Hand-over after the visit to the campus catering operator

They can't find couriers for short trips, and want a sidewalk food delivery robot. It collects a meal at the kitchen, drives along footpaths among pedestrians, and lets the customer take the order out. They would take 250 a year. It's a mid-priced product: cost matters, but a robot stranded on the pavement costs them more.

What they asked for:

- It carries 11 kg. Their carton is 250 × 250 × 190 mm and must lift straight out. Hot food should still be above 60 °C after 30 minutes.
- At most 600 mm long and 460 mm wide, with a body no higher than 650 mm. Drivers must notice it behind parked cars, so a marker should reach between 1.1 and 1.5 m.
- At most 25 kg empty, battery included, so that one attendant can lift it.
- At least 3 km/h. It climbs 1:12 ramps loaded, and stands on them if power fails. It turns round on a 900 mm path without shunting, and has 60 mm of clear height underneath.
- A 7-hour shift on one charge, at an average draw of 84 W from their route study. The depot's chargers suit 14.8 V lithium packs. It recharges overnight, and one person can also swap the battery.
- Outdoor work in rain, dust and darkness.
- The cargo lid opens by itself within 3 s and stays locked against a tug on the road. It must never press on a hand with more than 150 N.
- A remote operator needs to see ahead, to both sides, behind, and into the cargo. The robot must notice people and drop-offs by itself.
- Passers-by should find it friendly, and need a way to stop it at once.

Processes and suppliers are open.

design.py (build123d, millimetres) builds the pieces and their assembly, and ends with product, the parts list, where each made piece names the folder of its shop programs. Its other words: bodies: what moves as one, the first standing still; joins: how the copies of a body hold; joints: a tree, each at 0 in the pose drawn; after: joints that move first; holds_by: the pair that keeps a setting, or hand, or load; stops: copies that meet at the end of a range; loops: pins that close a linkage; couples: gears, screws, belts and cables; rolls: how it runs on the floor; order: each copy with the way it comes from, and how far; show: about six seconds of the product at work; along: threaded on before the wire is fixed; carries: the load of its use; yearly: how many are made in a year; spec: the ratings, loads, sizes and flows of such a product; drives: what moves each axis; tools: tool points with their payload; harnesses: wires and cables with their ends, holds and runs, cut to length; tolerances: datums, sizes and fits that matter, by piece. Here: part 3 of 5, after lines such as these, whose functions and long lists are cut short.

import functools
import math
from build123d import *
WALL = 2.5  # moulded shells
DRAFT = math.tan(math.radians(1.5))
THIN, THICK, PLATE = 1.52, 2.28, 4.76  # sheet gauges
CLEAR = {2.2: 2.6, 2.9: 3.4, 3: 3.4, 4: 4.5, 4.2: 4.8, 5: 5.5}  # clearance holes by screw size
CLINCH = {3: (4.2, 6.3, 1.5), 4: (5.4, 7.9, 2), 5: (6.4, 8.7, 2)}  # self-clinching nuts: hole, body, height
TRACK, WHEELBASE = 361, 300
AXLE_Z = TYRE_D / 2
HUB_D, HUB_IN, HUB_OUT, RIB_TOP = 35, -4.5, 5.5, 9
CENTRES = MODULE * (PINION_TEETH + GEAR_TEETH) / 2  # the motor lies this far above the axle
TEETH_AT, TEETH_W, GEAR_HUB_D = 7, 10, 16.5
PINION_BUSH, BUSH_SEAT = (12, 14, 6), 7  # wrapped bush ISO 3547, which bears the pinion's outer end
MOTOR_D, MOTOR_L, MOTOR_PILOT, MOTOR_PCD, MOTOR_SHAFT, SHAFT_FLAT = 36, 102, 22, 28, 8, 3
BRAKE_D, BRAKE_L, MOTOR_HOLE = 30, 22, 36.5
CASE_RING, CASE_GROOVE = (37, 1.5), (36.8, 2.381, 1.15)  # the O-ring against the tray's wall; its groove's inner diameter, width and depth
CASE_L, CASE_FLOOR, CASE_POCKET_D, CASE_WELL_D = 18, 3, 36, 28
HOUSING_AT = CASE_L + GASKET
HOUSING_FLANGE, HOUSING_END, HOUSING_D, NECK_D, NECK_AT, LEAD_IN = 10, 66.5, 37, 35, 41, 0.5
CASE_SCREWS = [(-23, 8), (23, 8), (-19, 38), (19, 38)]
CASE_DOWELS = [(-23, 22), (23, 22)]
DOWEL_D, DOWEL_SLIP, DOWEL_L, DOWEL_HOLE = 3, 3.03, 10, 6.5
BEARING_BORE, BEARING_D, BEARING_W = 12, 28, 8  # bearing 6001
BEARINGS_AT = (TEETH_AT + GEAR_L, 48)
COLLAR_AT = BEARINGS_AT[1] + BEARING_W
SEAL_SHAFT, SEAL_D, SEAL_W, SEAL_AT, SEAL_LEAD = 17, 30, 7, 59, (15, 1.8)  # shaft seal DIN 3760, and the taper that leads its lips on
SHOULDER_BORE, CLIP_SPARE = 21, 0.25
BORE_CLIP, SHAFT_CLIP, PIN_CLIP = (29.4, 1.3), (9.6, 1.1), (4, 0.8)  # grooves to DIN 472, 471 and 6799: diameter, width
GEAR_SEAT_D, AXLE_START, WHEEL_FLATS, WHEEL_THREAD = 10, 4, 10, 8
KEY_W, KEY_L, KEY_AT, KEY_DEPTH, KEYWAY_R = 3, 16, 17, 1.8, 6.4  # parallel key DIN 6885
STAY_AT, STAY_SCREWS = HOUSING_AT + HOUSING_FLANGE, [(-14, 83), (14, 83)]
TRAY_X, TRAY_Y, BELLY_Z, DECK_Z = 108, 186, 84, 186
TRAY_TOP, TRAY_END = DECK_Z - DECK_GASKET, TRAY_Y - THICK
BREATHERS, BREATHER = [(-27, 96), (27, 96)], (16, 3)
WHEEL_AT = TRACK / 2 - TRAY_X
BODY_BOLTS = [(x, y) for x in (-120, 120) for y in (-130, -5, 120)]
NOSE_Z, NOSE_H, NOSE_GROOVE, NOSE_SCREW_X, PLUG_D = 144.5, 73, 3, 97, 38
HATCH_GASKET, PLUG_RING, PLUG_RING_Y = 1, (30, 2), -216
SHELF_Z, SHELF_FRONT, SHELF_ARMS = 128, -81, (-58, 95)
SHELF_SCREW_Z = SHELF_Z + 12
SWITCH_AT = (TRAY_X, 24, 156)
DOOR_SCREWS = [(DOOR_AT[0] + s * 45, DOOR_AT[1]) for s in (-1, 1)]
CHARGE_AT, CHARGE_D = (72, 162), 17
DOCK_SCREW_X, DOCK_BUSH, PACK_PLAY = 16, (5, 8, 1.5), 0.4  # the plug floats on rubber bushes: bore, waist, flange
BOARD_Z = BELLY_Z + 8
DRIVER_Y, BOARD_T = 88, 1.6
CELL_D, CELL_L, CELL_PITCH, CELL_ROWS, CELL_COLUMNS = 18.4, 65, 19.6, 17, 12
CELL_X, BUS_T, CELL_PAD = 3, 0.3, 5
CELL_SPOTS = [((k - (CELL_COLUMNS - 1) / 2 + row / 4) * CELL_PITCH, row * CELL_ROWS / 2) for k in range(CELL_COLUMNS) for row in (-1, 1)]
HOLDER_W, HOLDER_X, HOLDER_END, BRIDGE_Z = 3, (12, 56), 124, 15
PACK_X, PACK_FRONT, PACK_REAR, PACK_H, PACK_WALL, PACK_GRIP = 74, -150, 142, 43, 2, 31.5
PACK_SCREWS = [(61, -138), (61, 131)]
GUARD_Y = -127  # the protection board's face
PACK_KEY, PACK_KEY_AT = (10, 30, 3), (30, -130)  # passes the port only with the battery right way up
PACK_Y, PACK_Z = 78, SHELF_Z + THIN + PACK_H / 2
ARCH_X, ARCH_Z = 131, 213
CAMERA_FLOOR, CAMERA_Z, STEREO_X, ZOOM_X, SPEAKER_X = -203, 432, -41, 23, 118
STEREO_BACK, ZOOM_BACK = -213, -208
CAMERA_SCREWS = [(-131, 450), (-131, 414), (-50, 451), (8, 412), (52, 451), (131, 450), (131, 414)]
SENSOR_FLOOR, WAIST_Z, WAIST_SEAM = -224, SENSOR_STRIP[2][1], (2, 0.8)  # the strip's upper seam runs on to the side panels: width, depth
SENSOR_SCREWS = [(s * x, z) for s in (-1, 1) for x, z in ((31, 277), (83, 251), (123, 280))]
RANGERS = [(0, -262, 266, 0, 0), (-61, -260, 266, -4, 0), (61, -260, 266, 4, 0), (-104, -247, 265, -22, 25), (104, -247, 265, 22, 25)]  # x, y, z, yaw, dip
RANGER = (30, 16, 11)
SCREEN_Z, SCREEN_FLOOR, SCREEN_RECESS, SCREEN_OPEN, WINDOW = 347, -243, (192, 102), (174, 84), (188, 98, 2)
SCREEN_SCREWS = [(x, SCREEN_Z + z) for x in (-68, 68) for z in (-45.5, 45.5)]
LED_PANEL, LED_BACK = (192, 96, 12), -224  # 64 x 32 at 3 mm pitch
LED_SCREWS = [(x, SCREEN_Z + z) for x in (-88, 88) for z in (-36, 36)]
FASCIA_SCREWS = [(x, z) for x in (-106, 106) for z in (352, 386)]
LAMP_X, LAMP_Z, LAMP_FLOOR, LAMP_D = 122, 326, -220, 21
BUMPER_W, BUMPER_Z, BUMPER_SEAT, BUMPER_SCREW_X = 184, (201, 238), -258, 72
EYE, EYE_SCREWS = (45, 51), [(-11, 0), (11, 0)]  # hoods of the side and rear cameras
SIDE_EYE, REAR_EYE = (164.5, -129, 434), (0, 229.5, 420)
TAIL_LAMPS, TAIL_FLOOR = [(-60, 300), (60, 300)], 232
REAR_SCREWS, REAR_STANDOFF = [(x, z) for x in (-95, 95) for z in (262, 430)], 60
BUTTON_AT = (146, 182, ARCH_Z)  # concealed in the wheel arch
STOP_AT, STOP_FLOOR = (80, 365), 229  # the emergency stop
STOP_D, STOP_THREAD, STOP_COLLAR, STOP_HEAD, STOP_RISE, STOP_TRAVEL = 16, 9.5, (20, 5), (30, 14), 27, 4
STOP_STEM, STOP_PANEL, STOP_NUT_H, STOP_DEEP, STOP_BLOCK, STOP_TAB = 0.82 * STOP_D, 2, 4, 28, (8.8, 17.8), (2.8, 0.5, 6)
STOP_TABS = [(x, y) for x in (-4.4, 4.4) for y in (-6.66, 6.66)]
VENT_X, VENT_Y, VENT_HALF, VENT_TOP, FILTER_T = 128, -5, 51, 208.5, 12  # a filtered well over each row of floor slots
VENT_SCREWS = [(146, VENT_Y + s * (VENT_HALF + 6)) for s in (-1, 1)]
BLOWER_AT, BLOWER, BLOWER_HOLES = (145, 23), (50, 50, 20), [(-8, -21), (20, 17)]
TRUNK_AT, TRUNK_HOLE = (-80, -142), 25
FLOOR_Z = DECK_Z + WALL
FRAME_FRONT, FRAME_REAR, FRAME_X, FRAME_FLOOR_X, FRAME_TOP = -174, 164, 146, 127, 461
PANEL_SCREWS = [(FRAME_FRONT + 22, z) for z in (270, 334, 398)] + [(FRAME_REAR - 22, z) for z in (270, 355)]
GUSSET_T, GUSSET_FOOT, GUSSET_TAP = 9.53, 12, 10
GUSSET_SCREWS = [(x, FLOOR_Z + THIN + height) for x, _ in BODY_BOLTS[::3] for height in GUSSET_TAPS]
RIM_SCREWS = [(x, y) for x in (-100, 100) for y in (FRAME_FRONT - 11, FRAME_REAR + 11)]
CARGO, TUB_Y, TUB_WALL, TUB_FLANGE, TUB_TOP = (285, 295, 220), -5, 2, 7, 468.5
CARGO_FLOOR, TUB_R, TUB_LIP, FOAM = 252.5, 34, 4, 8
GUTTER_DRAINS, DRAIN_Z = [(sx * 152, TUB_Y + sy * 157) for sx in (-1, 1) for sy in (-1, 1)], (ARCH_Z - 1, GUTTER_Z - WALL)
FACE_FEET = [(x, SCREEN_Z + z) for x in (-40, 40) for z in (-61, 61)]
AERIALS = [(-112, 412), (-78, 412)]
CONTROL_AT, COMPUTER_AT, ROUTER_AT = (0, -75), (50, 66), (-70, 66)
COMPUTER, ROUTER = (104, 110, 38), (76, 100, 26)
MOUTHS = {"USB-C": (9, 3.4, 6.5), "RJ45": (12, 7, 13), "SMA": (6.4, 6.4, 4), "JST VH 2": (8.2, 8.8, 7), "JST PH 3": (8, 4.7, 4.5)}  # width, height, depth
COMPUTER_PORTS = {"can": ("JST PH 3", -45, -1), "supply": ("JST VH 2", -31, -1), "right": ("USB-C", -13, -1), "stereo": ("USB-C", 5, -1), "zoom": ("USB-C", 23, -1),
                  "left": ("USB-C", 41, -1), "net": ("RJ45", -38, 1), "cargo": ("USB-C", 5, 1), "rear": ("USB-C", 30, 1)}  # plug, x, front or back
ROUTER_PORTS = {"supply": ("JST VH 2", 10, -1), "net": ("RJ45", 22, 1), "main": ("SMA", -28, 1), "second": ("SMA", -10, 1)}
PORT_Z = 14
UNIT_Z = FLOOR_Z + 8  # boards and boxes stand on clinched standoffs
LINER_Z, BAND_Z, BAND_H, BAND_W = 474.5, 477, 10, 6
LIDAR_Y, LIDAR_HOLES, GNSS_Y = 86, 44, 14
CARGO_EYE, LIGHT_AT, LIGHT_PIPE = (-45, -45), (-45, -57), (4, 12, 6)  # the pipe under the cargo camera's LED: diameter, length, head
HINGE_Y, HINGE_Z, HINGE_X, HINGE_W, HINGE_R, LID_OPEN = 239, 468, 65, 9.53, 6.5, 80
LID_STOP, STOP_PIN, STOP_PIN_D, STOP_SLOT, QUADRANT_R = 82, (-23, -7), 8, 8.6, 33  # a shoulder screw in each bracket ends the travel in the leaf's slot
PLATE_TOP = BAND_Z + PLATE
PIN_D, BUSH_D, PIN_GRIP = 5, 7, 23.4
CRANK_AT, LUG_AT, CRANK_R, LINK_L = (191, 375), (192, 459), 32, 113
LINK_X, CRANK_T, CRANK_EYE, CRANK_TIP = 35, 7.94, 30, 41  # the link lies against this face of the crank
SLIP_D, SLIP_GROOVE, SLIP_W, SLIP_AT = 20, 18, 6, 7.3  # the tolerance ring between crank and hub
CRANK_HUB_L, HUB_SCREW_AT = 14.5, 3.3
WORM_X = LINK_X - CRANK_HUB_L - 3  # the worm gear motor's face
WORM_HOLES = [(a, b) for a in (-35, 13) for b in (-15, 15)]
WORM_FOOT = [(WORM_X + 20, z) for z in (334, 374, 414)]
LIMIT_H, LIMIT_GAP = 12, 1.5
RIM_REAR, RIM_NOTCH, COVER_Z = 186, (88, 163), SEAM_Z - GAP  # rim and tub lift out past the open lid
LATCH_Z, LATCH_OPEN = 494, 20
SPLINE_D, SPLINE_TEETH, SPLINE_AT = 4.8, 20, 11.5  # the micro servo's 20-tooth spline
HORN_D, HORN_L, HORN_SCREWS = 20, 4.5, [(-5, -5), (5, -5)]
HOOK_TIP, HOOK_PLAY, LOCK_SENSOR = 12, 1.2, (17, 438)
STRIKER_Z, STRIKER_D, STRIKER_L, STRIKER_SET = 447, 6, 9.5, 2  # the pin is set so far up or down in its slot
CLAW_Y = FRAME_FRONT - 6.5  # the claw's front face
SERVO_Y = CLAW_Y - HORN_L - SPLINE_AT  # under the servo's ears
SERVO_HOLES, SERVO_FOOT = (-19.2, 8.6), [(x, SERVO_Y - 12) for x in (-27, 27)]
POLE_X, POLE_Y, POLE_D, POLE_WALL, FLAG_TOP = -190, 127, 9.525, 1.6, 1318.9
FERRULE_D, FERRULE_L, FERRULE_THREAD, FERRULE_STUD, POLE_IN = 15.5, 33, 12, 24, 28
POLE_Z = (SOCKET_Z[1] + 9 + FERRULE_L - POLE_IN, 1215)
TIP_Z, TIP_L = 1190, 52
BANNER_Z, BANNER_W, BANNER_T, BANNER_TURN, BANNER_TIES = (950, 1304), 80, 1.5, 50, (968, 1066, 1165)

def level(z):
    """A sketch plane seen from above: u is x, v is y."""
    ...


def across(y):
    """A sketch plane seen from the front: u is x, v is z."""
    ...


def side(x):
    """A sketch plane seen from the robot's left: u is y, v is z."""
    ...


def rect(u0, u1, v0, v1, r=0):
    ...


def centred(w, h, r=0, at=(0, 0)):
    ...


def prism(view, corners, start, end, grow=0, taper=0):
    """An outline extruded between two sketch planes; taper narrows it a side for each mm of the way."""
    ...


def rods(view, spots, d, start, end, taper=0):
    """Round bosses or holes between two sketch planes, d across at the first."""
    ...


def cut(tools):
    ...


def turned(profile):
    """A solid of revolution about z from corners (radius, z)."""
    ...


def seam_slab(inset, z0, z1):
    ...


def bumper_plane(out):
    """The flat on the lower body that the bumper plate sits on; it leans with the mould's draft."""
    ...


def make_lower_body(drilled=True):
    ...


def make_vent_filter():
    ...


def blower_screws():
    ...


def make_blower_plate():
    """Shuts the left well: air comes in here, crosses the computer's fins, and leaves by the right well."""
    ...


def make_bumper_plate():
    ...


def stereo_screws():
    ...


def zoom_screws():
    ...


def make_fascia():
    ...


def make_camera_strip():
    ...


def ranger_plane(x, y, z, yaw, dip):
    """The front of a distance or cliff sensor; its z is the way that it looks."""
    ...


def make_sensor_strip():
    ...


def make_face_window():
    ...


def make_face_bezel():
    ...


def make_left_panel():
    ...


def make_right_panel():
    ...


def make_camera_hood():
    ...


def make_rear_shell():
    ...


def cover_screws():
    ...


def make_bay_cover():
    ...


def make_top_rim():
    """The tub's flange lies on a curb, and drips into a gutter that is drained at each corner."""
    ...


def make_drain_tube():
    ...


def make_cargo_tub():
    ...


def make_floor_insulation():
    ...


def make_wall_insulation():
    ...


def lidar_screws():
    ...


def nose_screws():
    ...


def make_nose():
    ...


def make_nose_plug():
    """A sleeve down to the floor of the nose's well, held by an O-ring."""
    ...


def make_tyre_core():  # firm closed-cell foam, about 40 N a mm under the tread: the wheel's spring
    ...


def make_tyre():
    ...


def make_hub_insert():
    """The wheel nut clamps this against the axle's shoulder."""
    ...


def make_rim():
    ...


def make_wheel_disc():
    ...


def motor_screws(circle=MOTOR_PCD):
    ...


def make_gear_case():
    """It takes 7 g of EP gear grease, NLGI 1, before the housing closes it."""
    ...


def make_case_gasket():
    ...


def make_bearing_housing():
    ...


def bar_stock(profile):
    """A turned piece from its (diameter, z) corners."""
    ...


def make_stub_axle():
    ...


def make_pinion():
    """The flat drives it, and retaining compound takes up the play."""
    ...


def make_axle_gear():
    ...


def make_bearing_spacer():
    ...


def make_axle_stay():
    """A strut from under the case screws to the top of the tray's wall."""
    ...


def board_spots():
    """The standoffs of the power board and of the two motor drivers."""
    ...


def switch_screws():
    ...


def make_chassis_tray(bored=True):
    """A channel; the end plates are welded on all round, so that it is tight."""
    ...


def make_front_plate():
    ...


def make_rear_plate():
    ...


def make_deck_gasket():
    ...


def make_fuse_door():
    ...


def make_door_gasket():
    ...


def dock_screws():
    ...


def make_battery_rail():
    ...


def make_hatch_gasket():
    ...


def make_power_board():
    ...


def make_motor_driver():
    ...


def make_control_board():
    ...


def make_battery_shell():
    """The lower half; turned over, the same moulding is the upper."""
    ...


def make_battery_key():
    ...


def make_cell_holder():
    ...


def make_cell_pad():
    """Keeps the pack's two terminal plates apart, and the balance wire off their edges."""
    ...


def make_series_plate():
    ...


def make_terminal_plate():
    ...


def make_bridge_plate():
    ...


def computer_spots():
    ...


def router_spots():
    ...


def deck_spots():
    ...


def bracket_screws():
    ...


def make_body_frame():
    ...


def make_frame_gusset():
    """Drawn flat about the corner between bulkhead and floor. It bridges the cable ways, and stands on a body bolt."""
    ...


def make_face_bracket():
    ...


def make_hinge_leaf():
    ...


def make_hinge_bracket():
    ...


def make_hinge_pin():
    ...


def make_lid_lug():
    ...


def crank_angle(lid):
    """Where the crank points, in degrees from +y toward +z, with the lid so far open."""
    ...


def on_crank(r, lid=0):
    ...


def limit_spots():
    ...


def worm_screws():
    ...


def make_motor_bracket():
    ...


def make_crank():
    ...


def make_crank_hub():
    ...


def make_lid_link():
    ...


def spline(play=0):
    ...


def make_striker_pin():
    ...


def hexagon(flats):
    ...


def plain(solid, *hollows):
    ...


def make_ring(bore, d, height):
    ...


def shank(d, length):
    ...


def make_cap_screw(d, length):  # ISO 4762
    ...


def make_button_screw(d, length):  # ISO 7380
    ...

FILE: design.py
@functools.cache
def make_tapping_screw(d, length):
    body = turned([(0, -length), (0.1 * d, -length), (d / 2, 0.8 * d - length), (d / 2, 0), (0.95 * d, 0), (0.95 * d, 0.48 * d), (0.62 * d, 0.83 * d), (0, 0.83 * d)])
    return plain(body, *[prism(level, centred(*size), 0.4 * d, d) for size in ((d, 0.2 * d), (0.2 * d, d))])


def make_set_screw(length):  # ISO 4026 M4
    return plain(turned(shank(4, length) + [(0, 0)]), prism(level, hexagon(2), -1.9, 0))


def make_shoulder_screw(d, length):  # ISO 7379; the shoulder stands on z = 0
    thread, reach, head, height, key = {5: (4, 8, 9, 4, 3), 8: (6, 11, 13, 5.5, 4)}[d]
    r, top = d / 2 - 0.02, length + height
    return plain(turned(shank(thread, reach) + [(r, 0), (r, length), (head / 2, length), (head / 2, top), (0, top)]), prism(level, hexagon(key), top - 2.5, top))


def make_nut(d, flats, height, collar=0):
    body = prism(level, hexagon(flats), 0, height)
    return plain(body + rods(level, [(0, 0)], 0.9 * flats, height, height + collar) if collar else body, rods(level, [(0, 0)], d, 0, height + collar))


@functools.cache
def make_clinch_nut(d):
    hole, body, height = CLINCH[d]
    return plain(turned([(d / 2, -0.9), (hole / 2, -0.9), (hole / 2, 0), (body / 2, 0), (body / 2, height), (d / 2, height)]))


def make_bush():
    return plain(turned([(PIN_D / 2, -4), (BUSH_D / 2 - 0.3, -4), (BUSH_D / 2, -3.5), (BUSH_D / 2, 0), (5.5, 0), (5.5, 1), (PIN_D / 2, 1)]))


def make_shaft_circlip():  # DIN 471
    return plain(rods(level, [(0, 0.35)], 12.5, 0, 1)[0] + prism(level, rect(-3.6, 3.6, -7.9, -3, 1.4), 0, 1), rods(level, [(0, 0)], SHAFT_CLIP[0], 0, 1),
                 prism(level, rect(-0.6, 0.6, -9, 0), 0, 1), rods(level, [(-2.1, -6.3), (2.1, -6.3)], 1.5, 0, 1))


def make_bore_circlip():  # DIN 472
    eye = rods(level, [(0, -0.6)], 24.8, 0, 1.2)[0] - prism(level, rect(-8, 8, -14, -9.4, 2), 0, 1.2)
    return plain(rods(level, [(0, 0)], BORE_CLIP[0], 0, 1.2), eye, prism(level, rect(-3.3, 3.3, -16, 0), 0, 1.2), rods(level, [(-5.4, -11.4), (5.4, -11.4)], 2, 0, 1.2))


def make_pin_clip():  # DIN 6799
    return plain(turned(rect(PIN_CLIP[0] / 2, 4.5, 0, 0.7)), prism(level, rect(0, 5, -1.67, 1.67), 0, 0.7))


def make_shaft_seal():
    r, out = SEAL_SHAFT / 2, SEAL_D / 2
    return plain(turned([(out - 0.5, 0), (out, 0.7), (out, SEAL_W), (r + 1.5, SEAL_W), (r, 6.7), (r, 6.2), (r + 1.4, 5), (r, 2.2), (r, 1.8), (r + 1.6, 0.4), (r + 2.6, 1),
                         (r + 2.6, 5), (out - 2, 5), (out - 2, 0)]))


def make_key():  # DIN 6885 A
    with BuildPart() as part:
        with BuildSketch():
            SlotOverall(KEY_L, KEY_W, rotation=90)
        extrude(amount=KEY_W)
    return part.part


def make_tolerance_ring():
    waves, strip, low, high = 16, 0.3, SLIP_GROOVE / 2 - 0.02, SLIP_D / 2 + 0.03
    inside = [(r, math.tau * (k + share) / waves) for k in range(waves) for r, share in ((low, 0), (low, 0.2), (high - strip, 0.5), (high - strip, 0.7))]
    corners = inside + [(r + strip, a) for r, a in reversed(inside)]
    return plain(prism(level, [(r * math.cos(a), r * math.sin(a)) for r, a in corners], 0, SLIP_W))


def make_o_ring(bore, cord):
    return plain(Solid.make_torus((bore + cord) / 2, cord / 2))


def make_grommet(hole):
    r = hole / 2
    return plain(turned([(r - 2.8, 2), (r + 2.6, 2, 1), (r + 2.6, 0), (r, 0), (r, -WALL), (r + 2.6, -WALL), (r + 2.6, -WALL - 2, 1), (r - 2.8, -WALL - 2)]))


def make_dowel():  # ISO 2338
    return plain(bar_stock([(DOWEL_D - 0.6, 0), (DOWEL_D, 0.3), (DOWEL_D, DOWEL_L - 0.3), (DOWEL_D - 0.6, DOWEL_L)]))


def make_cell():  # 18650, plus pole up
    return plain(bar_stock([(CELL_D - 0.8, 0), (CELL_D, 0.5), (CELL_D, CELL_L - 1.7), (CELL_D - 0.8, CELL_L - 1.2), (6.6, CELL_L - 1.2), (6.6, CELL_L)]))


def make_wheel_motor():
    """Gearbox, motor, and the cover of brake and Hall sensors; the face lies on z = 0."""
    body = bar_stock([(MOTOR_PILOT - 0.04, 2.5), (MOTOR_PILOT - 0.04, 0), (MOTOR_D, 0), (MOTOR_D, -41), (MOTOR_D - 1, -41.5), (MOTOR_D, -42), (MOTOR_D, BRAKE_L + 1 - MOTOR_L),
                      (MOTOR_D - 2, BRAKE_L - MOTOR_L), (BRAKE_D, BRAKE_L - MOTOR_L), (BRAKE_D, 1 - MOTOR_L), (BRAKE_D - 2, -MOTOR_L)])
    return plain(body, rods(level, [(x, y - CENTRES) for x, y in motor_screws()], 3, 0, -7), rods(level, [(0, 0)], MOTOR_SHAFT + 0.1, 4, -10))


def make_motor_shaft(out, flat):
    return plain(bar_stock([(MOTOR_SHAFT - 0.02, -10), (MOTOR_SHAFT - 0.02, out - 0.4), (MOTOR_SHAFT - 0.8, out)]), prism(level, rect(SHAFT_FLAT, 5, -4, 4), out - flat, out))


def make_lid_motor():
    """Worm gear motor 58 x 40; the face lies on z = 0, the motor and its sealed encoder cap at -x."""
    with BuildPart() as part:
        add(prism(level, rect(-40, 18, -20, 20, 3), -33, 0))
        add(rods(level, [(0, 0)], 13, 0, 1) + rods(side, [(0, -16.5)], 31.5, -40, -92) + rods(side, [(0, -16.5)], 33, -88, -104))
        cut(rods(level, WORM_HOLES, 4, 0, -7) + rods(level, [(0, 0)], MOTOR_SHAFT + 0.1, 1, -10))
    return part.part


def make_latch_servo():
    with BuildPart() as part:
        add([prism(level, rect(-16.7, 6.1, -6.1, 6.1, 1), -15.9, 6.8), prism(level, rect(-21.5, 10.8, -6, 6, 1), 0, 2.5)])
        add(rods(level, [(0, 0)], 11.6, 6.8, 10.8) + rods(level, [(-6.6, 0)], 5.6, 6.8, 10.8))
        cut(rods(level, [(x, 0) for x in SERVO_HOLES], 2.4, 0, 2.5) + rods(level, [(0, 0)], SPLINE_D + 0.1, 10.8, 4.8))
    return part.part


def make_servo_output():
    return plain([*rods(level, [(0, 0)], SPLINE_D, 4.8, SPLINE_AT), prism(level, spline(-0.01), SPLINE_AT, 13.7)], rods(level, [(0, 0)], 2, 13.7, 8.7))


def make_servo_horn():
    """The face that the claw lies on is z = 0."""
    return plain(bar_stock([(HORN_D, 0), (HORN_D, 2.3), (8, 2.3), (8, HORN_L)]), prism(level, spline(0.01), 2.3, HORN_L), rods(level, [(0, 0)], 2.2, 0, HORN_L),
                 rods(level, HORN_SCREWS, 2, 0, 2.3))


def make_limit_switch():
    return plain(prism(level, rect(-4, 4, -4, 12, 1), 0, LIMIT_H), rods(level, [(0, 0)], 3.2, 0, LIMIT_H))


def lens(d, z):
    """The hollow in front of a lens, with the glass bulging in it."""
    return turned([(0, z + 1), (d / 2, z + 1), (d / 2, z), (0.35 * d, z - 1.6), (0.18 * d, z - 0.9), (0, z - 0.8)])


def make_board_camera():
    body = prism(level, centred(30, 30, 2), -5, 0) + rods(level, [(0, 0)], 14, 0, 13.5) + prism(level, rect(-4.5, 4.5, -6, -1), -10, -5)
    led = Pos(0, CARGO_EYE[1] - LIGHT_AT[1]) * lens(4, 0)  # used over the cargo only
    return plain(body, lens(11, 13.5), led, rods(level, EYE_SCREWS, CLEAR[2.2], -5, 0), prism(across, centred(6.4, 4.3, 0, (0, -7.4)), -6, -3))


def make_light_pipe():
    """Its head lies under the lid's liner, below z = 0."""
    d, length, head = LIGHT_PIPE
    return plain(bar_stock([(head, -1), (head, 0), (d, 0), (d, length)]))


def make_stereo_camera():
    return plain(prism(level, centred(90, 25, 12), 0, 25), [Pos(x, 0) * lens(d, 25) for x, d in ((-31, 9), (-11, 11), (13, 9), (30, 8))],
                 rods(level, [(-22.5, 0), (22.5, 0)], 3, 0, 5))


def make_zoom_camera():
    body = prism(level, centred(28, 28, 2), 0, 14) + bar_stock([(18, 14), (18, 22), (21, 22), (21, 38)])
    return plain(body, lens(18, 38), rods(level, [(-10, -10), (10, 10)], 3, 0, 6))


def make_ranger():
    w, h, depth = RANGER
    return plain(prism(level, centred(w, h, 2), -depth, 0), [Pos(x, 0) * lens(11, 0) for x in (-7, 7)], prism(level, centred(6.4, 4.4), -depth, 3 - depth))


def make_led_panel():
    """Its back lies on z = 0; louvres shade the rows of lamps."""
    w, h, depth = LED_PANEL
    with BuildPart() as part:
        Box(w, h, depth, align=(Align.CENTER, Align.CENTER, Align.MIN))
        cut([prism(level, centred(w, 0.8, 0, (0, v)), depth - 0.6, depth) for v in range(3 - h // 2, h // 2, 3)] + [prism(level, centred(w - 28, h - 14, 4), 0, 8)])
        add([prism(level, centred(28, 9), 0, 8), prism(level, centred(11, 11, 0, (-66, 0)), 0, 8)])
        cut([prism(level, centred(25, 6.3), 0, 6.5), prism(level, centred(8.2, 8.8, 0, (-66, 0)), 0, 7)] + rods(level, [(x, z - SCREEN_Z) for x, z in LED_SCREWS], 3, 0, 6))
    return part.part


def make_lamp():
    return plain(bar_stock([(10, -12), (10, 0), (LAMP_D, 0), (LAMP_D, 4), (LAMP_D - 2, 5)]))


def make_lamp_lens():
    return plain(turned([(0, 5), (9, 5), (7.5, 8.5, 3), (0, 9.5)]))


def make_speaker():
    """The back of its rim lies on z = 0."""
    return plain(bar_stock([(13.5, -4), (13.5, -1.6), (21, -1.6), (21.5, 0), (28, 0), (28, 1.2)]), turned([(0, 1.2), (12, 1.2), (5, 0), (0, 0.6)]))


def make_lidar():
    body = prism(level, centred(56, 56, 8), 0, 22) + turned([(0, 22), (24, 22), (23, 50.5, 3), (0, 50.5)])
    return plain(body, rods(level, [(x, y - LIDAR_Y) for x, y in lidar_screws()], 3, 0, 7), prism(level, centred(6.4, 4.4), 0, 3))


def make_gnss_receiver():
    return plain(prism(level, centred(40, 40, 3), 0, 8) + prism(level, centred(25, 25, 2), 8, 12), prism(level, centred(6.4, 4.4), 0, 3))


def boxed(size, at, spots):
    """A case on four ears."""
    add(prism(level, centred(*size[:2], 4), 0, size[2]))
    add([prism(level, centred(12, 12, 3, (x - at[0] - math.copysign(1, x - at[0]), y - at[1])), 0, BOARD_T) for x, y in spots])
    cut(rods(level, [(x - at[0], y - at[1]) for x, y in spots], CLEAR[3], 0, BOARD_T))


def sockets(size, ports):
    cut([prism(across, centred(*MOUTHS[by][:2], 0, (x, PORT_Z)), s * size[1] / 2, s * (size[1] / 2 - MOUTHS[by][2])) for by, x, s in ports.values()])

def make_computer():
    w, length, h = COMPUTER
    with BuildPart() as part:
        boxed(COMPUTER, COMPUTER_AT, computer_spots())
        cut([prism(level, centred(w, 5, 0, (0, y)), h - 13, h) for y in range(-49, 50, 7)])  # fins
        cut(prism(level, centred(61, 61), h - 13, h))
        sockets(COMPUTER, COMPUTER_PORTS)
    return part.part


def make_computer_fan():
    with BuildPart() as part:
        with BuildSketch():
            RectangleRounded(60, 60, 4)
            Circle(28, mode=Mode.SUBTRACT)
            Circle(11)
            with PolarLocations(19, 9):
                Rectangle(22, 1.2, rotation=25)
        extrude(amount=10)
    return part.part


def make_router():
    with BuildPart() as part:
        boxed(ROUTER, ROUTER_AT, router_spots())
        sockets(ROUTER, ROUTER_PORTS)
    return part.part


def make_aerial():
    return plain(prism(level, centred(18, 56, 6), 0, 7) + prism(level, centred(8, 52, 3), 7, 42, 0, DRAFT))


def make_protection_board():
    body = prism(across, centred(140, 36, 2), GUARD_Y, GUARD_Y - BOARD_T) + prism(across, centred(19, 11.6, 1), GUARD_Y - BOARD_T, PACK_FRONT)
    body += [prism(across, centred(7, 9, 0, (x, z)), GUARD_Y - BOARD_T, GUARD_Y - 4) for x in (-42, -30, 30, 42) for z in (-7, 7)]
    mouth = centred(15.7, 8.4, 1.5)
    return plain(body, prism(across, mouth, PACK_FRONT, PACK_FRONT + 7), prism(across, mouth, PACK_FRONT + 0.8, PACK_FRONT, 0, -1))


def make_sense_fuse():
    return plain(bar_stock([(0.6, 0), (0.6, 2), (2.4, 2), (2.4, 9), (0.6, 9), (0.6, 17)]))


def make_dock_plug():
    """XT60 for a panel; its flange lies on z = 0, and its nose points to -z."""
    nose, tip = centred(15.5, 8.2, 1.5), SHELF_FRONT - DOCK_BUSH[2] - PACK_Y - PACK_FRONT - 6
    body = prism(level, centred(2 * DOCK_SCREW_X + 14, 15, 4), 0, 3) + prism(level, nose, tip + 1, 5) + prism(level, nose, tip + 1, tip, 0, 1)
    return plain(body + rods(level, [(-3.6, 0), (3.6, 0)], 4.4, 5, 9), rods(level, [(-DOCK_SCREW_X, 0), (DOCK_SCREW_X, 0)], DOCK_BUSH[1], 0, 3))


def make_dock_bush():
    bore, waist, lip = DOCK_BUSH
    r, out = waist / 2, waist / 2 + lip
    return plain(turned([(bore / 2, -lip), (out, -lip, 0.5), (out, 0), (r, 0), (r, 3), (out, 3), (out, 3 + lip, 0.5), (bore / 2, 3 + lip)]))


def make_charge_socket():
    """With its cap screwed on; the flange and its seal lie on z = 0."""
    return plain(bar_stock([(CHARGE_D, -10), (CHARGE_D, 0), (25, 0), (25, 3), (20, 3), (20, 4), (24, 4), (24, 14), (22, 15)]) + rods(level, [(-3, 0), (3, 0)], 3, -10, -16))


def make_stop_button():
    """The collar lies on z = 0."""
    collar, height = STOP_COLLAR
    with BuildPart() as part:
        add(bar_stock([(STOP_D, -STOP_THREAD), (STOP_D, 0), (collar, 0), (collar, height)]))
        fillet(part.edges().group_by(Axis.Z)[-1], 1.2)
        cut(rods(level, [(0, 0)], STOP_STEM + 0.3, 0, height))
    return part.part


def make_stop_head():
    head, height = STOP_HEAD
    with BuildPart() as part:
        add(turned([(0, STOP_COLLAR[1] - 0.8), (STOP_STEM / 2, STOP_COLLAR[1] - 0.8), (STOP_STEM / 2, STOP_RISE - height), (head / 2, STOP_RISE - height, 1.5),
                    (head / 2, STOP_RISE, height / 2), (0, STOP_RISE)]))
        with BuildSketch(level(STOP_RISE)):  # arrows that show the way to turn
            for start in (0, 120, 240):
                SlotArc(CenterArc((0, 0), 0.19 * head, start, 60), 0.035 * head)
            with PolarLocations(0.19 * head, 3):
                RegularPolygon(0.07 * head, 3, rotation=30)
        extrude(amount=-0.7, mode=Mode.SUBTRACT)
    return part.part


def make_stop_nut():
    r = STOP_COLLAR[0] / 2
    with BuildPart() as part:
        with BuildSketch(level(-STOP_PANEL)):
            Circle(r)
            Circle(STOP_D / 2, mode=Mode.SUBTRACT)
            with PolarLocations(r, 12):
                Circle(1, mode=Mode.SUBTRACT)
        extrude(amount=-STOP_NUT_H)
    return part.part


def make_stop_contacts():
    """A coupling on the button's end, and two contact blocks with solder tabs."""
    (width, length), under = STOP_BLOCK, -STOP_THREAD - 6
    with BuildPart() as part:
        add(prism(level, centred(STOP_COLLAR[0], STOP_COLLAR[0], 2), -STOP_THREAD, under))
        with GridLocations(width, 0, 2, 1):
            add(prism(level, centred(width - 0.3, length), under, -STOP_DEEP))
        with Locations(STOP_TABS):
            add(prism(level, centred(*STOP_TAB[:2]), -STOP_DEEP, -STOP_DEEP - STOP_TAB[2]))
    return part.part


def make_blower():
    """It draws through its underside, and blows toward -x."""
    w, length, h = BLOWER
    with BuildPart() as part:
        add([*rods(level, [(0, 0)], w - 14, 0, h), prism(level, rect(-w / 2, 0, -4, length / 2 - 3), 0, h), *rods(level, [(0, 2)], w - 6, 0, h)])
        add([prism(level, centred(9, 9, 3, (0.95 * x, 0.95 * y)), 0, h) for x, y in BLOWER_HOLES])
        cut([*rods(level, [(0, 0)], 30, 0, h - 2), prism(level, rect(-w / 2, 0, -2, length / 2 - 5), 2, h - 2)])
        cut(rods(level, BLOWER_HOLES, CLEAR[3], 0, h))
    return part.part


def make_breather():
    return plain(prism(level, centred(*BREATHER, 1), 0, 0.3, 4))


def make_main_switch():
    body = prism(level, centred(64, 42, 18), 0, 4) + bar_stock([(32, -4), (32, 0), (40, 0), (39, 15), (36, 17)]) + rods(level, [(0, -9), (0, 9)], 5, -4, -11)
    return plain(body, rods(level, [(-26, 0), (26, 0)], CLEAR[4], 0, 4), rods(level, [(0, 0)], 10.1, 17, 8))


def make_switch_knob():
    return plain(bar_stock([(10, 8), (10, 17.2), (32, 17.2), (31, 20)]) + prism(level, centred(8, 30, 3), 20, 29, 0, 0.08))


def make_lid_button():
    body = bar_stock([(10.5, -18), (10.5, -12), (12, -12), (12, 0), (14, 0), (13, 1.5)]) + [prism(level, centred(0.5, 2, 0, (x, 0)), -18, -23) for x in (-2.5, 2.5)]
    return plain(body, rods(level, [(0, 0)], 9.1, 1.5, -4.5))


def make_button_plunger():
    return plain(rods(level, [(0, 0)], 9, 1.5, -4.5))


def make_tie_mount():
    return plain(prism(level, centred(13, 13, 1), 0, 1) + prism(level, centred(8, 5), 1, 4), prism(across, rect(-2, 2, 1, 2.8), -3, 3))


def make_banner_tie():
    """Round the pole and through the banner's hole."""
    r = POLE_D / 2
    half = [(r + 3.5, BANNER_T / 2 + 0.1), (1.4, r, r - 0.1), (-r, r, r - 0.1)]
    loop = half + [(x, -y, *round_off) for x, y, *round_off in reversed(half)]
    return plain(prism(level, loop, -1.25, 1.25, 1) + prism(level, rect(-r - 5, -r - 0.5, -2.3, 2.3), -2.3, 2.3), prism(level, loop, -3, 3))


def make_flag_lamp():
    top = FLAG_TOP - TIP_Z
    return plain(turned([(0, TIP_L - 10), (9, TIP_L - 10), (9, top, 2), (0, top)]))


def make_flag_pole():
    return make_ring(POLE_D - 2 * POLE_WALL, POLE_D, POLE_Z[1] - POLE_Z[0])


def make_led_strip():
    return plain(seam_slab(BAND_W, BAND_Z + 1, BAND_Z + 9), seam_slab(BAND_W + 1.6, BAND_Z, BAND_Z + BAND_H))


# ======== Where the pieces sit

UP, DOWN, FRONT, BACK, LEFT, RIGHT = [0, 0, 1], [0, 0, -1], [0, -1, 0], [0, 1, 0], [1, 0, 0], [-1, 0, 0]
CORNERS = [(f"{end} {hand}", s, y * WHEELBASE / 2) for end, y in (("front", -1), ("rear", 1)) for hand, s in (("left", 1), ("right", -1))]


def seat(view, at, spot=(0, 0), s=1):
    """A place on a sketch plane; s = -1 turns the piece over."""
    return view(at).location * Pos(*spot) * Rot(0, 90 - 90 * s, 0)


def seats(view, at, spots, s=1):
    return [seat(view, at, spot, s) for spot in spots]


def both_sides(x, spots, s=1):
    return seats(side, x, spots, s) + seats(side, -x, spots, -s)


def on_drives(z, spots=((0, 0),), s=1):
    """The same places in all four wheel drives."""
    return [place for _, hand, y in CORNERS for place in seats(Plane((hand * TRAY_X, y, AXLE_Z), x_dir=(0, hand, 0), z_dir=(hand, 0, 0)).offset, z, spots, s)]


AT_PACK, AT_POLE = Pos(0, PACK_Y, PACK_Z), Pos(POLE_X, POLE_Y) * Rot(0, 0, BANNER_TURN)
AT_SWITCH, AT_BUTTON = seat(side, TRAY_X, SWITCH_AT[1:]), seat(level, ARCH_Z, BUTTON_AT[:2], -1)
AT_HOODS = both_sides(SIDE_EYE[0], [SIDE_EYE[1:]]) + [seat(across, REAR_EYE[1], REAR_EYE[::2], -1)]
AT_CAMERAS = [place * Pos(0, 0, -WALL) for place in AT_HOODS] + [seat(level, BAND_Z + 10, CARGO_EYE, -1) * Rot(0, 0, 180)]
AT_LAMPS = seats(across, LAMP_FLOOR, [(-LAMP_X, LAMP_Z), (LAMP_X, LAMP_Z)]) + seats(across, TAIL_FLOOR, TAIL_LAMPS, -1)
AT_SPEAKERS = seats(across, CAMERA_FLOOR, [(-SPEAKER_X, CAMERA_Z), (SPEAKER_X, CAMERA_Z)])
AT_STEREO, AT_ZOOM = seat(across, STEREO_BACK, (STEREO_X, CAMERA_Z)), seat(across, ZOOM_BACK, (ZOOM_X, CAMERA_Z))
AT_SCREEN, AT_DOCK = seat(across, LED_BACK, (0, SCREEN_Z)), seat(across, SHELF_FRONT - DOCK_BUSH[2], (0, PACK_Z))
AT_CHARGE, AT_STOP, AT_BLOWER = seat(side, TRAY_X, CHARGE_AT), seat(across, STOP_FLOOR, STOP_AT, -1), seat(level, VENT_TOP + THIN, BLOWER_AT)
AT_GUSSETS = [Plane((x - s * GUSSET_T / 2, y + s * THIN, FLOOR_Z + THIN), x_dir=(0, s, 0), z_dir=(s, 0, 0)).location
              for y, s in ((FRAME_FRONT, 1), (FRAME_REAR, -1)) for x, _ in GUSSET_SCREWS[::2]]
AT_LOCK, AT_CLAW = seat(across, FRAME_FRONT, LOCK_SENSOR) * Rot(0, 0, 180), seat(across, CLAW_Y + THICK, (0, LATCH_Z))
AT_RANGERS, AT_AERIALS = [ranger_plane(*ranger).location for ranger in RANGERS], seats(across, FRAME_REAR, AERIALS, -1)
AT_WORM, AT_CRANK = seat(side, WORM_X, CRANK_AT) * Rot(0, 0, 90), seat(side, LINK_X - CRANK_T, CRANK_AT) * Rot(0, 0, crank_angle(0))
AT_HUB = seat(side, LINK_X - CRANK_HUB_L, CRANK_AT) * Rot(0, 0, crank_angle(0) + 180)
AT_LINK = seat(side, LINK_X + 1, on_crank(CRANK_R)) * Rot(0, 0, math.degrees(math.acos((LUG_AT[0] - on_crank(CRANK_R)[0]) / LINK_L)))
AT_LIMITS = [seat(side, WORM_X + THICK, spot) * Rot(0, 0, turn) for spot, turn in zip(limit_spots(), (crank_angle(0) + 180, crank_angle(LID_OPEN)))]
AT_PINS, AT_SERVO = both_sides(HINGE_X + PIN_GRIP / 2, [(HINGE_Y, HINGE_Z)], -1), Pos(0, SERVO_Y, LATCH_Z) * Rot(-90, 0, 0)
LINK_ENDS, BUMPER_SCREWS = [on_crank(CRANK_R), LUG_AT], [(-BUMPER_SCREW_X, 0), (BUMPER_SCREW_X, 0)]
MOUNTS = {  # self-adhesive bases for cable ties: what each sticks on, where, the way it faces, and the way of its cables
    "plus": ("Chassis tray-1", (TRAY_X - THICK, -90, 172), RIGHT, BACK), "minus": ("Chassis tray-1", (TRAY_X - THICK, -66, 157), RIGHT, BACK),
    "trunk": ("Chassis tray-1", (THICK - TRAY_X, -60, 164), LEFT, FRONT),
    **{name: ("Body frame-1", (x, y, FLOOR_Z + THIN), UP, BACK) for name, x, y in (
        ("right", -104, -66), ("flag", -119, 46), ("middle", -17, 66), ("left", 117, 56), ("aft", 111, 88), ("ahead", 75, -140), ("aside", 110, -84))},
    **{name: ("Body frame-1", (x, y, FLOOR_Z + THIN), UP, way) for name, x, y, way in (("feed", -36, -20, LEFT), ("under", 0, -146, RIGHT), ("across", 0, -162, RIGHT))},
    **{name: ("Body frame-1", (x, FRAME_FRONT, z), FRONT, UP) for name, x, z in (
        ("lamps0", -102, 262), ("lamps1", 102, 262), ("sound0", -133, 372), ("sound1", 133, 372), ("screen", -60, 285), ("range", 20, 254), ("lock", -20, 275),
        ("stereo", -75, 260), ("stereo_top", -75, 370), ("zoom", 72, 280), ("zoom_top", 72, 385))},
    "edge": ("Lid liner-1", (-104, 135, BAND_Z), UP, RIGHT),
    **{name: ("Body frame-1", (x, FRAME_REAR, z), BACK, UP) for name, x, z in (("main", -114, 266), ("second", -70, 266), ("loom", -40, 324), ("limits", 25, 296))},
    **{name: ("Lid liner-1", (x, y, BAND_Z), UP, FRONT) for name, x, y in (("roof", -24, 46), ("brow", -24, -88))},
    "lid": ("Hinge plate-1", (-24, 152, PLATE_TOP), UP, FRONT),
}

if __name__ == "__main__":
    gear_case, case_gasket, housing, axle, stay = make_gear_case(), make_case_gasket(), make_bearing_housing(), make_stub_axle(), make_axle_stay()
    pinion, gear, spacer, tyre, rim, disc = make_pinion(), make_axle_gear(), make_bearing_spacer(), make_tyre(), make_rim(), make_wheel_disc()
    motor, motor_shaft, key, dowel, seal = make_wheel_motor(), make_motor_shaft(24, 24 - TEETH_AT), make_key(), make_dowel(), make_shaft_seal()
    inner_ring, outer_ring = make_ring(BEARING_BORE, 17.1, BEARING_W), make_ring(17.6, BEARING_D, BEARING_W)
    bore_clip, shaft_clip, pin_clip, shoulder_screw = make_bore_circlip(), make_shaft_circlip(), make_pin_clip(), make_shoulder_screw(PIN_D, 6)
    insert, tyre_core, pinion_bush, case_ring = make_hub_insert(), make_tyre_core(), make_ring(*PINION_BUSH), make_o_ring(*CASE_RING)
    gusset, drain_tube, vent_filter, breather, dock_bush = make_frame_gusset(), make_drain_tube(), make_vent_filter(), make_breather(), make_dock_bush()
    stop_screw = make_shoulder_screw(STOP_PIN_D, 12)
    wheel_washer, wheel_nut, lock_nut, lamp_nut = make_ring(8.4, 16, 1.6), make_nut(8, 13, 6.8, 2.4), make_nut(4, 7, 3.2, 1.8), make_nut(10, 14, 3)
    stud_nut, standoff, pillar, bush = make_nut(5, 8, 4.7), make_ring(3, CLINCH[3][0], 8), make_nut(4, 7, REAR_STANDOFF), make_bush()
    driver, nose, nose_plug, hood, camera = make_motor_driver(), make_nose(), make_nose_plug(), make_camera_hood(), make_board_camera()
    pack_shell, holder, cell, series_plate, terminal_plate = make_battery_shell(), make_cell_holder(), make_cell(), make_series_plate(), make_terminal_plate()
    lamp, lamp_lens, speaker, ranger, aerial = make_lamp(), make_lamp_lens(), make_speaker(), make_ranger(), make_aerial()
    leaf, bracket, pin, limit_switch = make_hinge_leaf(), make_hinge_bracket(), make_hinge_pin(), make_limit_switch()
    wall_pad, banner_tie, tie_mount, ferrule_nut = make_wall_insulation(), make_banner_tie(), make_tie_mount(), make_nut(FERRULE_THREAD, 18, 6)
    over_axle, upright = [(0, CENTRES)], Rot(0, 0, 90)

    assembly = Compound(children=[
        Location() * make_chassis_tray(),  # Chassis tray-1
        seat(across, -TRAY_END) * make_front_plate(),  # Front plate-1
        seat(across, TRAY_Y) * make_rear_plate(),  # Rear plate-1
        *[p * breather for p in seats(across, -TRAY_END, BREATHERS, -1)],  # Breather
        *[p * make_clinch_nut(5) for p in on_drives(-THICK, CASE_SCREWS + STAY_SCREWS, -1)],  # Case nut
        *[p * make_clinch_nut(4) for p in seats(side, TRAY_X - THICK, switch_screws() + DOOR_SCREWS, -1)],  # Tray nut
        *[p * make_clinch_nut(5) for p in seats(level, TRAY_TOP - THICK, BODY_BOLTS, -1)],  # Deck nut
        *[p * make_clinch_nut(5) for s in (-1, 1) for p in seats(across, s * TRAY_END, nose_screws(), s)],  # End nut
        *[p * standoff for p in seats(level, BELLY_Z, board_spots())],  # Tray standoff
        *[p * motor for p in on_drives(0, over_axle)],  # Wheel motor
        *[p * upright * motor_shaft for p in on_drives(0, over_axle)],  # Motor shaft
        *[p * gear_case for p in on_drives(0)],  # Gear case
        *[p * case_ring for p in on_drives(CASE_GROOVE[2] / 2, over_axle)],  # Case ring
        *[p * make_cap_screw(3, 8) for p in on_drives(CASE_FLOOR, motor_screws())],  # Motor screw
        *[p * upright * pinion for p in on_drives(TEETH_AT, over_axle)],  # Pinion
        *[p * dowel for p in on_drives(CASE_L - DOWEL_L / 2, CASE_DOWELS)],  # Dowel
        *[p * case_gasket for p in on_drives(CASE_L)],  # Case gasket
        *[p * housing for p in on_drives(0)],  # Bearing housing
        *[p * pinion_bush for p in on_drives(HOUSING_AT + LEAD_IN, over_axle)],  # Pinion bush
        *[p * make_cap_screw(5, 40) for p in on_drives(STAY_AT + THICK, CASE_SCREWS)],  # Case screw
        *[p * Pos(0, 0, z) * outer_ring for p in on_drives(0) for z in BEARINGS_AT],  # Bearing outer ring
        *[p * Pos(0, 0, z) * inner_ring for p in on_drives(0) for z in BEARINGS_AT],  # Bearing inner ring
        *[p * spacer for p in on_drives(BEARINGS_AT[0] + BEARING_W)],  # Bearing spacer
        *[p * bore_clip for p in on_drives(COLLAR_AT + CLIP_SPARE)],  # Bore circlip
        *[p * seal for p in on_drives(SEAL_AT)],  # Shaft seal
        *[p * axle for p in on_drives(0)],  # Stub axle
        *[p * Rot(-90, 0, 0) * key for p in on_drives(KEY_AT, [(0, GEAR_SEAT_D / 2 - KEY_DEPTH)])],  # Key
        *[p * upright * gear for p in on_drives(TEETH_AT)],  # Axle gear
        *[p * shaft_clip for p in on_drives(TEETH_AT - CLIP_SPARE - 1)],  # Shaft circlip
        *[p * stay for p in on_drives(0)],  # Axle stay
        *[p * make_button_screw(5, 10) for p in on_drives(THICK, STAY_SCREWS)],  # Stay screw
        *[p * insert for p in on_drives(WHEEL_AT)],  # Hub insert
        *[p * rim for p in on_drives(WHEEL_AT)],  # Rim
        *[p * tyre for p in on_drives(WHEEL_AT)],  # Tyre
        *[p * tyre_core for p in on_drives(WHEEL_AT)],  # Tyre core
        *[p * wheel_washer for p in on_drives(WHEEL_AT + HUB_OUT)],  # Wheel washer
        *[p * wheel_nut for p in on_drives(WHEEL_AT + HUB_OUT + 1.6)],  # Wheel nut
        *[p * disc for p in on_drives(WHEEL_AT)],  # Wheel disc
        Pos(0, 0, BOARD_Z) * make_power_board(),  # Power board-1
        *[Rot(0, 0, turn) * Pos(0, -DRIVER_Y, BOARD_Z) * driver for turn in (0, 180)],  # Motor driver
        *[p * make_button_screw(3, 6) for p in seats(level, BOARD_Z + BOARD_T, board_spots())],  # Board screw
        AT_SWITCH * make_main_switch(),  # Main switch-1
        AT_SWITCH * make_switch_knob(),  # Switch knob-1
        *[p * make_button_screw(4, 10) for p in seats(side, TRAY_X + 4, switch_screws())],  # Switch screw
        *[AT_SWITCH * p * stud_nut for p in seats(level, -5, [(0, -9), (0, 9)], -1)],  # Terminal nut
        AT_CHARGE * make_charge_socket(),  # Charge socket-1
        AT_CHARGE * seat(level, -THICK, s=-1) * make_nut(CHARGE_D, 21, 3),  # Charge nut-1
        seat(side, TRAY_X) * make_door_gasket(),  # Door gasket-1
        seat(side, TRAY_X + HATCH_GASKET) * make_fuse_door(),  # Fuse door-1
        *[p * make_button_screw(4, 10) for p in seats(side, TRAY_X + HATCH_GASKET + THICK, DOOR_SCREWS)],  # Door screw
        Location() * make_battery_rail(),  # Battery rail-1
        *[p * make_clinch_nut(4) for p in both_sides(TRAY_X - THICK - THIN, [(y, SHELF_SCREW_Z) for y in SHELF_ARMS], -1)],  # Rail nut
        *[p * make_button_screw(4, 8) for p in both_sides(TRAY_X, [(y, SHELF_SCREW_Z) for y in SHELF_ARMS])],  # Rail screw
        AT_DOCK * make_dock_plug(),  # Dock plug-1
        *[p * dock_bush for p in seats(across, SHELF_FRONT - DOCK_BUSH[2], dock_screws())],  # Dock bush
        *[p * make_clinch_nut(4) for p in seats(across, SHELF_FRONT + THIN, dock_screws(), -1)],  # Dock nut
        *[p * shoulder_screw for p in seats(across, SHELF_FRONT, dock_screws())],  # Dock screw
        *[AT_PACK * Rot(0, turn, 0) * pack_shell for turn in (0, 180)],  # Battery shell
        AT_PACK * Pos(*PACK_KEY_AT, PACK_H / 2) * make_battery_key(),  # Battery key-1
        *[AT_PACK * seat(level, s * PACK_WALL, (s * x, y), s) * make_tapping_screw(2.9, 9.5) for s in (1, -1) for x, y in PACK_SCREWS],  # Pack screw
        *[AT_PACK * seat(side, s * (x + HOLDER_W / 2) - HOLDER_W / 2) * holder for s in (1, -1) for x in HOLDER_X],  # Cell holder
        *[AT_PACK * seat(side, s * (CELL_X + CELL_L * (s * y > 0)), (y, z), -math.copysign(1, y)) * cell for s in (1, -1) for y, z in CELL_SPOTS],  # Cell
        *[AT_PACK * seat(side, x) * series_plate for x in (CELL_X + CELL_L, -CELL_X - CELL_L - BUS_T)],  # Series plate
        *[AT_PACK * seat(side, x) * terminal_plate for x in (CELL_X - BUS_T, -CELL_X)],  # Terminal plate
        AT_PACK * seat(side, CELL_X - BUS_T - CELL_PAD) * make_cell_pad(),  # Cell pad-1
        AT_PACK * make_bridge_plate(),  # Bridge plate-1
        AT_PACK * seat(across, 0, (0, BRIDGE_Z + 2 * BUS_T), -1) * make_sense_fuse(),  # Sense fuse-1
        AT_PACK * make_protection_board(),  # Protection board-1
        Location() * nose,  # Nose-1
        *[p * make_button_screw(5, 10) for p in seats(across, -TRAY_Y - WALL, nose_screws())],  # Nose screw
        *[p * nose_plug for p in (Location(), Pos(0, 0, 2 * NOSE_Z) * Rot(0, 180, 0))],  # Nose plug
        *[p * make_o_ring(*PLUG_RING) for p in seats(across, PLUG_RING_Y, nose_screws()[::-1])],  # Plug ring
        seat(across, TRAY_Y + HATCH_GASKET, (0, NOSE_Z)) * make_hatch_gasket(),  # Hatch gasket-1
        Pos(0, HATCH_GASKET, 0) * Rot(0, 0, 180) * nose,  # Battery hatch-1
        *[p * make_button_screw(5, 10) for p in seats(across, TRAY_Y + HATCH_GASKET + WALL, nose_screws(), -1)],  # Hatch screw
        Pos(0, 0, TRAY_TOP) * make_deck_gasket(),  # Deck gasket-1
        Location() * make_lower_body(),  # Lower body-1
        *[Pos(0, VENT_Y, FLOOR_Z) * Rot(0, 0, turn) * vent_filter for turn in (0, 180)],  # Vent filter
        Location() * make_blower_plate(),  # Blower plate-1
        *[p * make_clinch_nut(3) for p in seats(level, VENT_TOP, blower_screws(), -1)],  # Blower nut
        AT_BLOWER * make_blower(),  # Blower-1
        *[p * make_button_screw(3, 25) for p in seats(level, VENT_TOP + THIN + BLOWER[2], blower_screws())],  # Blower screw
        *[p * make_tapping_screw(2.9, 9.5) for p in seats(level, VENT_TOP + THIN, VENT_SCREWS)],  # Vent screw
        Location() * make_bumper_plate(),  # Bumper plate-1
        *[p * make_button_screw(4, 16) for p in seats(bumper_plane, 7, BUMPER_SCREWS)],  # Bumper screw
        *[p * lock_nut for p in seats(bumper_plane, -WALL, BUMPER_SCREWS, -1)],  # Bumper nut
        Pos(*TRUNK_AT, FLOOR_Z) * make_grommet(TRUNK_HOLE),  # Trunk grommet-1
        AT_BUTTON * make_lid_button(),  # Lid button-1
        AT_BUTTON * make_button_plunger(),  # Button plunger-1
        Pos(*BUTTON_AT[:2], ARCH_Z + WALL) * make_nut(12, 14, 2),  # Button nut-1
        Location() * make_body_frame(),  # Body frame-1
        *[p * gusset for p in AT_GUSSETS],  # Frame gusset
        *[p * make_button_screw(4, 10) for p in seats(across, FRAME_FRONT, GUSSET_SCREWS) + seats(across, FRAME_REAR, GUSSET_SCREWS, -1)],  # Gusset screw
        *[p * make_button_screw(5, 10) for p in seats(level, FLOOR_Z + THIN, BODY_BOLTS[1::3])],  # Body screw
        *[p * make_cap_screw(5, 25) for p in seats(level, FLOOR_Z + THIN + GUSSET_FOOT, BODY_BOLTS[::3] + BODY_BOLTS[2::3])],  # Corner screw
        *[p * make_clinch_nut(4) for p in seats(level, FRAME_TOP - THIN, RIM_SCREWS, -1)],  # Frame nut
        *[p * standoff for p in seats(level, FLOOR_Z, deck_spots())],  # Frame standoff
        Pos(*CONTROL_AT, UNIT_Z) * make_control_board(),  # Control board-1
        Pos(*COMPUTER_AT, UNIT_Z) * make_computer(),  # Computer-1
        Pos(*COMPUTER_AT, UNIT_Z + COMPUTER[2] - 13) * make_computer_fan(),  # Computer fan-1
        Pos(*ROUTER_AT, UNIT_Z) * make_router(),  # Router-1
        *[p * make_button_screw(3, 6) for p in seats(level, UNIT_Z + BOARD_T, deck_spots())],  # Unit screw
        *[p * aerial for p in AT_AERIALS],  # Aerial
        Location() * make_fascia(),  # Fascia-1
        Location() * make_face_bracket(),  # Face bracket-1
        *[p * make_tapping_screw(4.2, 13) for p in seats(across, LED_BACK + THIN, FASCIA_SCREWS, -1)],  # Fascia screw
        *[p * make_clinch_nut(4) for p in seats(across, FRAME_FRONT - THIN, FACE_FEET)],  # Face nut
        *[p * make_button_screw(4, 8) for p in seats(across, FRAME_FRONT + THIN, FACE_FEET, -1)],  # Face screw
        AT_SCREEN * make_led_panel(),  # LED panel-1
        *[p * make_button_screw(3, 6) for p in seats(across, LED_BACK + THIN, LED_SCREWS, -1)],  # Screen screw
        seat(across, SCREEN_FLOOR, (0, SCREEN_Z)) * make_face_window(),  # Face window-1
        seat(across, SCREEN_FLOOR - WINDOW[2], (0, SCREEN_Z)) * make_face_bezel(),  # Face bezel-1
        *[p * make_tapping_screw(2.2, 9.5) for p in seats(across, SCREEN_FLOOR - WINDOW[2] - 2, SCREEN_SCREWS)],  # Bezel screw
        AT_STEREO * make_stereo_camera(),  # Stereo camera-1
        *[p * make_button_screw(3, 16) for p in seats(across, CAMERA_FLOOR + WALL, stereo_screws(), -1)],  # Stereo screw
        AT_ZOOM * make_zoom_camera(),  # Zoom camera-1
        *[p * make_button_screw(3, 12) for p in seats(across, CAMERA_FLOOR + WALL, zoom_screws(), -1)],  # Zoom screw
        *[p * speaker for p in AT_SPEAKERS],  # Speaker
        Location() * make_camera_strip(),  # Camera strip-1
        Location() * make_sensor_strip(),  # Sensor strip-1
        *[p * make_tapping_screw(2.9, 9.5) for p in seats(across, CAMERA_FLOOR - 2, CAMERA_SCREWS) + seats(across, SENSOR_FLOOR - 2, SENSOR_SCREWS)],  # Strip screw
        *[p * ranger for p in AT_RANGERS],  # Range sensor
        *[p * lamp for p in AT_LAMPS[:2]],  # Headlamp
        *[p * lamp_lens for p in AT_LAMPS[:2]],  # Headlamp lens
        *[p * lamp for p in AT_LAMPS[2:]],  # Tail lamp
        *[p * lamp_lens for p in AT_LAMPS[2:]],  # Tail lamp lens
        *[p * seat(level, -WALL, s=-1) * lamp_nut for p in AT_LAMPS],  # Lamp nut
        Location() * make_left_panel(),  # Left panel-1
        Location() * make_right_panel(),  # Right panel-1
        *[p * make_tapping_screw(4.2, 13) for p in both_sides(FRAME_X - THIN, PANEL_SCREWS, -1)],  # Panel screw
        *[p * hood for p in AT_HOODS],  # Camera hood
        *[p * camera for p in AT_CAMERAS],  # Board camera

        *[p * q * make_tapping_screw(2.2, 13) for p in AT_CAMERAS for q in seats(level, -5, EYE_SCREWS, -1)],  # Camera screw
        Location() * make_rear_shell(),  # Rear shell-1
        AT_STOP * make_stop_button(),  # Stop button-1
        AT_STOP * make_stop_head(),  # Stop head-1
        AT_STOP * Pos(0, 0, STOP_PANEL - WALL) * make_stop_nut(),  # Stop nut-1
        AT_STOP * make_stop_contacts(),  # Stop contacts-1
        *[p * pillar for p in seats(across, FRAME_REAR, REAR_SCREWS, -1)],  # Rear pillar
        *[p * make_button_screw(4, 8) for p in seats(across, FRAME_REAR - THIN, REAR_SCREWS + WORM_FOOT)],  # Bulkhead screw
        *[p * make_button_screw(4, 8) for p in seats(across, FRAME_REAR + REAR_STANDOFF + WALL, REAR_SCREWS, -1)],  # Rear screw
        Location() * make_top_rim(),  # Top rim-1
        *[p * drain_tube for p in seats(level, DRAIN_Z[0], GUTTER_DRAINS)],  # Drain tube
        *[p * make_button_screw(4, 8) for p in seats(level, FRAME_TOP + WALL, RIM_SCREWS)],  # Top screw
        Location() * make_bay_cover(),  # Bay cover-1
        *[p * make_button_screw(3, 6) for p in seats(level, COVER_Z + THIN, cover_screws())],  # Cover screw
        Location() * make_cargo_tub(),  # Cargo tub-1
        Pos(0, TUB_Y, CARGO_FLOOR - TUB_WALL - FOAM) * make_floor_insulation(),  # Floor insulation-1
        *[Pos(0, TUB_Y, CARGO_FLOOR - TUB_WALL) * Rot(0, 0, 90 * k) * Pos(0, -CARGO[1 - k % 2] / 2 - TUB_WALL) * Rot(91.5, 0, 0) * wall_pad for k in range(4)],  # Wall insulation
        seat(across, FRAME_FRONT, (0, STRIKER_Z)) * make_ring(4.3, 9, 0.8),  # Striker washer-1
        seat(across, FRAME_FRONT - 0.8, (0, STRIKER_Z)) * make_striker_pin(),  # Striker pin-1
        seat(across, FRAME_FRONT + THIN, (0, STRIKER_Z), -1) * lock_nut,  # Striker nut-1
        *[seat(side, x, (HINGE_Y, HINGE_Z)) * bracket for x in (HINGE_X - 1 - HINGE_W, 1 - HINGE_X)],  # Hinge bracket
        *[p * make_button_screw(4, 10) for p in seats(across, FRAME_REAR - THIN, bracket_screws())],  # Bracket screw
        *[seat(side, x, (HINGE_Y, HINGE_Z)) * leaf for x in (HINGE_X + 1, -HINGE_X - 1 - HINGE_W)],  # Hinge leaf
        *[p * bush for s in (1, -1) for p in both_sides(HINGE_X - 1 + (s - 1) * HINGE_W / 2, [(HINGE_Y, HINGE_Z)], s)],  # Bracket bush
        *[p * bush for s in (1, -1) for p in both_sides(HINGE_X + 1 + (s + 1) * HINGE_W / 2, [(HINGE_Y, HINGE_Z)], s)],  # Leaf bush
        *[p * pin for p in AT_PINS],  # Hinge pin
        *[p * Pos(0, 0, PIN_GRIP) * upright * pin_clip for p in AT_PINS],  # Pin clip
        *[p * stop_screw for p in both_sides(HINGE_X - 1, [(HINGE_Y + STOP_PIN[0], HINGE_Z + STOP_PIN[1])])],  # Stop screw
        Location() * make_motor_bracket(),  # Motor bracket-1
        *[p * make_clinch_nut(4) for p in seats(across, FRAME_REAR + THICK, WORM_FOOT, -1)],  # Foot nut
        AT_WORM * make_lid_motor(),  # Lid motor-1
        seat(side, WORM_X, CRANK_AT) * Rot(0, 0, crank_angle(0) + 180) * make_motor_shaft(15, 12),  # Lid motor shaft-1
        *[p * make_button_screw(4, 8) for p in seats(side, WORM_X + THICK, worm_screws())],  # Gearbox screw
        AT_CRANK * make_crank(),  # Crank-1
        AT_HUB * make_crank_hub(),  # Crank hub-1
        AT_HUB * Pos(0, 0, SLIP_AT) * make_tolerance_ring(),  # Tolerance ring-1
        AT_HUB * Pos(SHAFT_FLAT + 6, 0, HUB_SCREW_AT) * Rot(0, 90, 0) * make_set_screw(6),  # Crank set screw-1
        *[p * make_clinch_nut(3) for p in seats(side, WORM_X, limit_spots(), -1) + [seat(across, FRAME_FRONT + THIN, LOCK_SENSOR, -1)]],  # Sensor nut
        *[p * limit_switch for p in [*AT_LIMITS, AT_LOCK]],  # Limit sensor
        *[p * Pos(0, 0, LIMIT_H) * make_button_screw(3, 16) for p in [*AT_LIMITS, AT_LOCK]],  # Sensor screw
        AT_LINK * make_lid_link(),  # Lid link-1
        *[p * bush for p in seats(side, LINK_X + 1, LINK_ENDS, -1)],  # Link bush
        *[p * shoulder_screw for p in seats(side, LINK_X, LINK_ENDS)],  # Shoulder screw
        Location() * make_lid_lug(),  # Lid lug-1
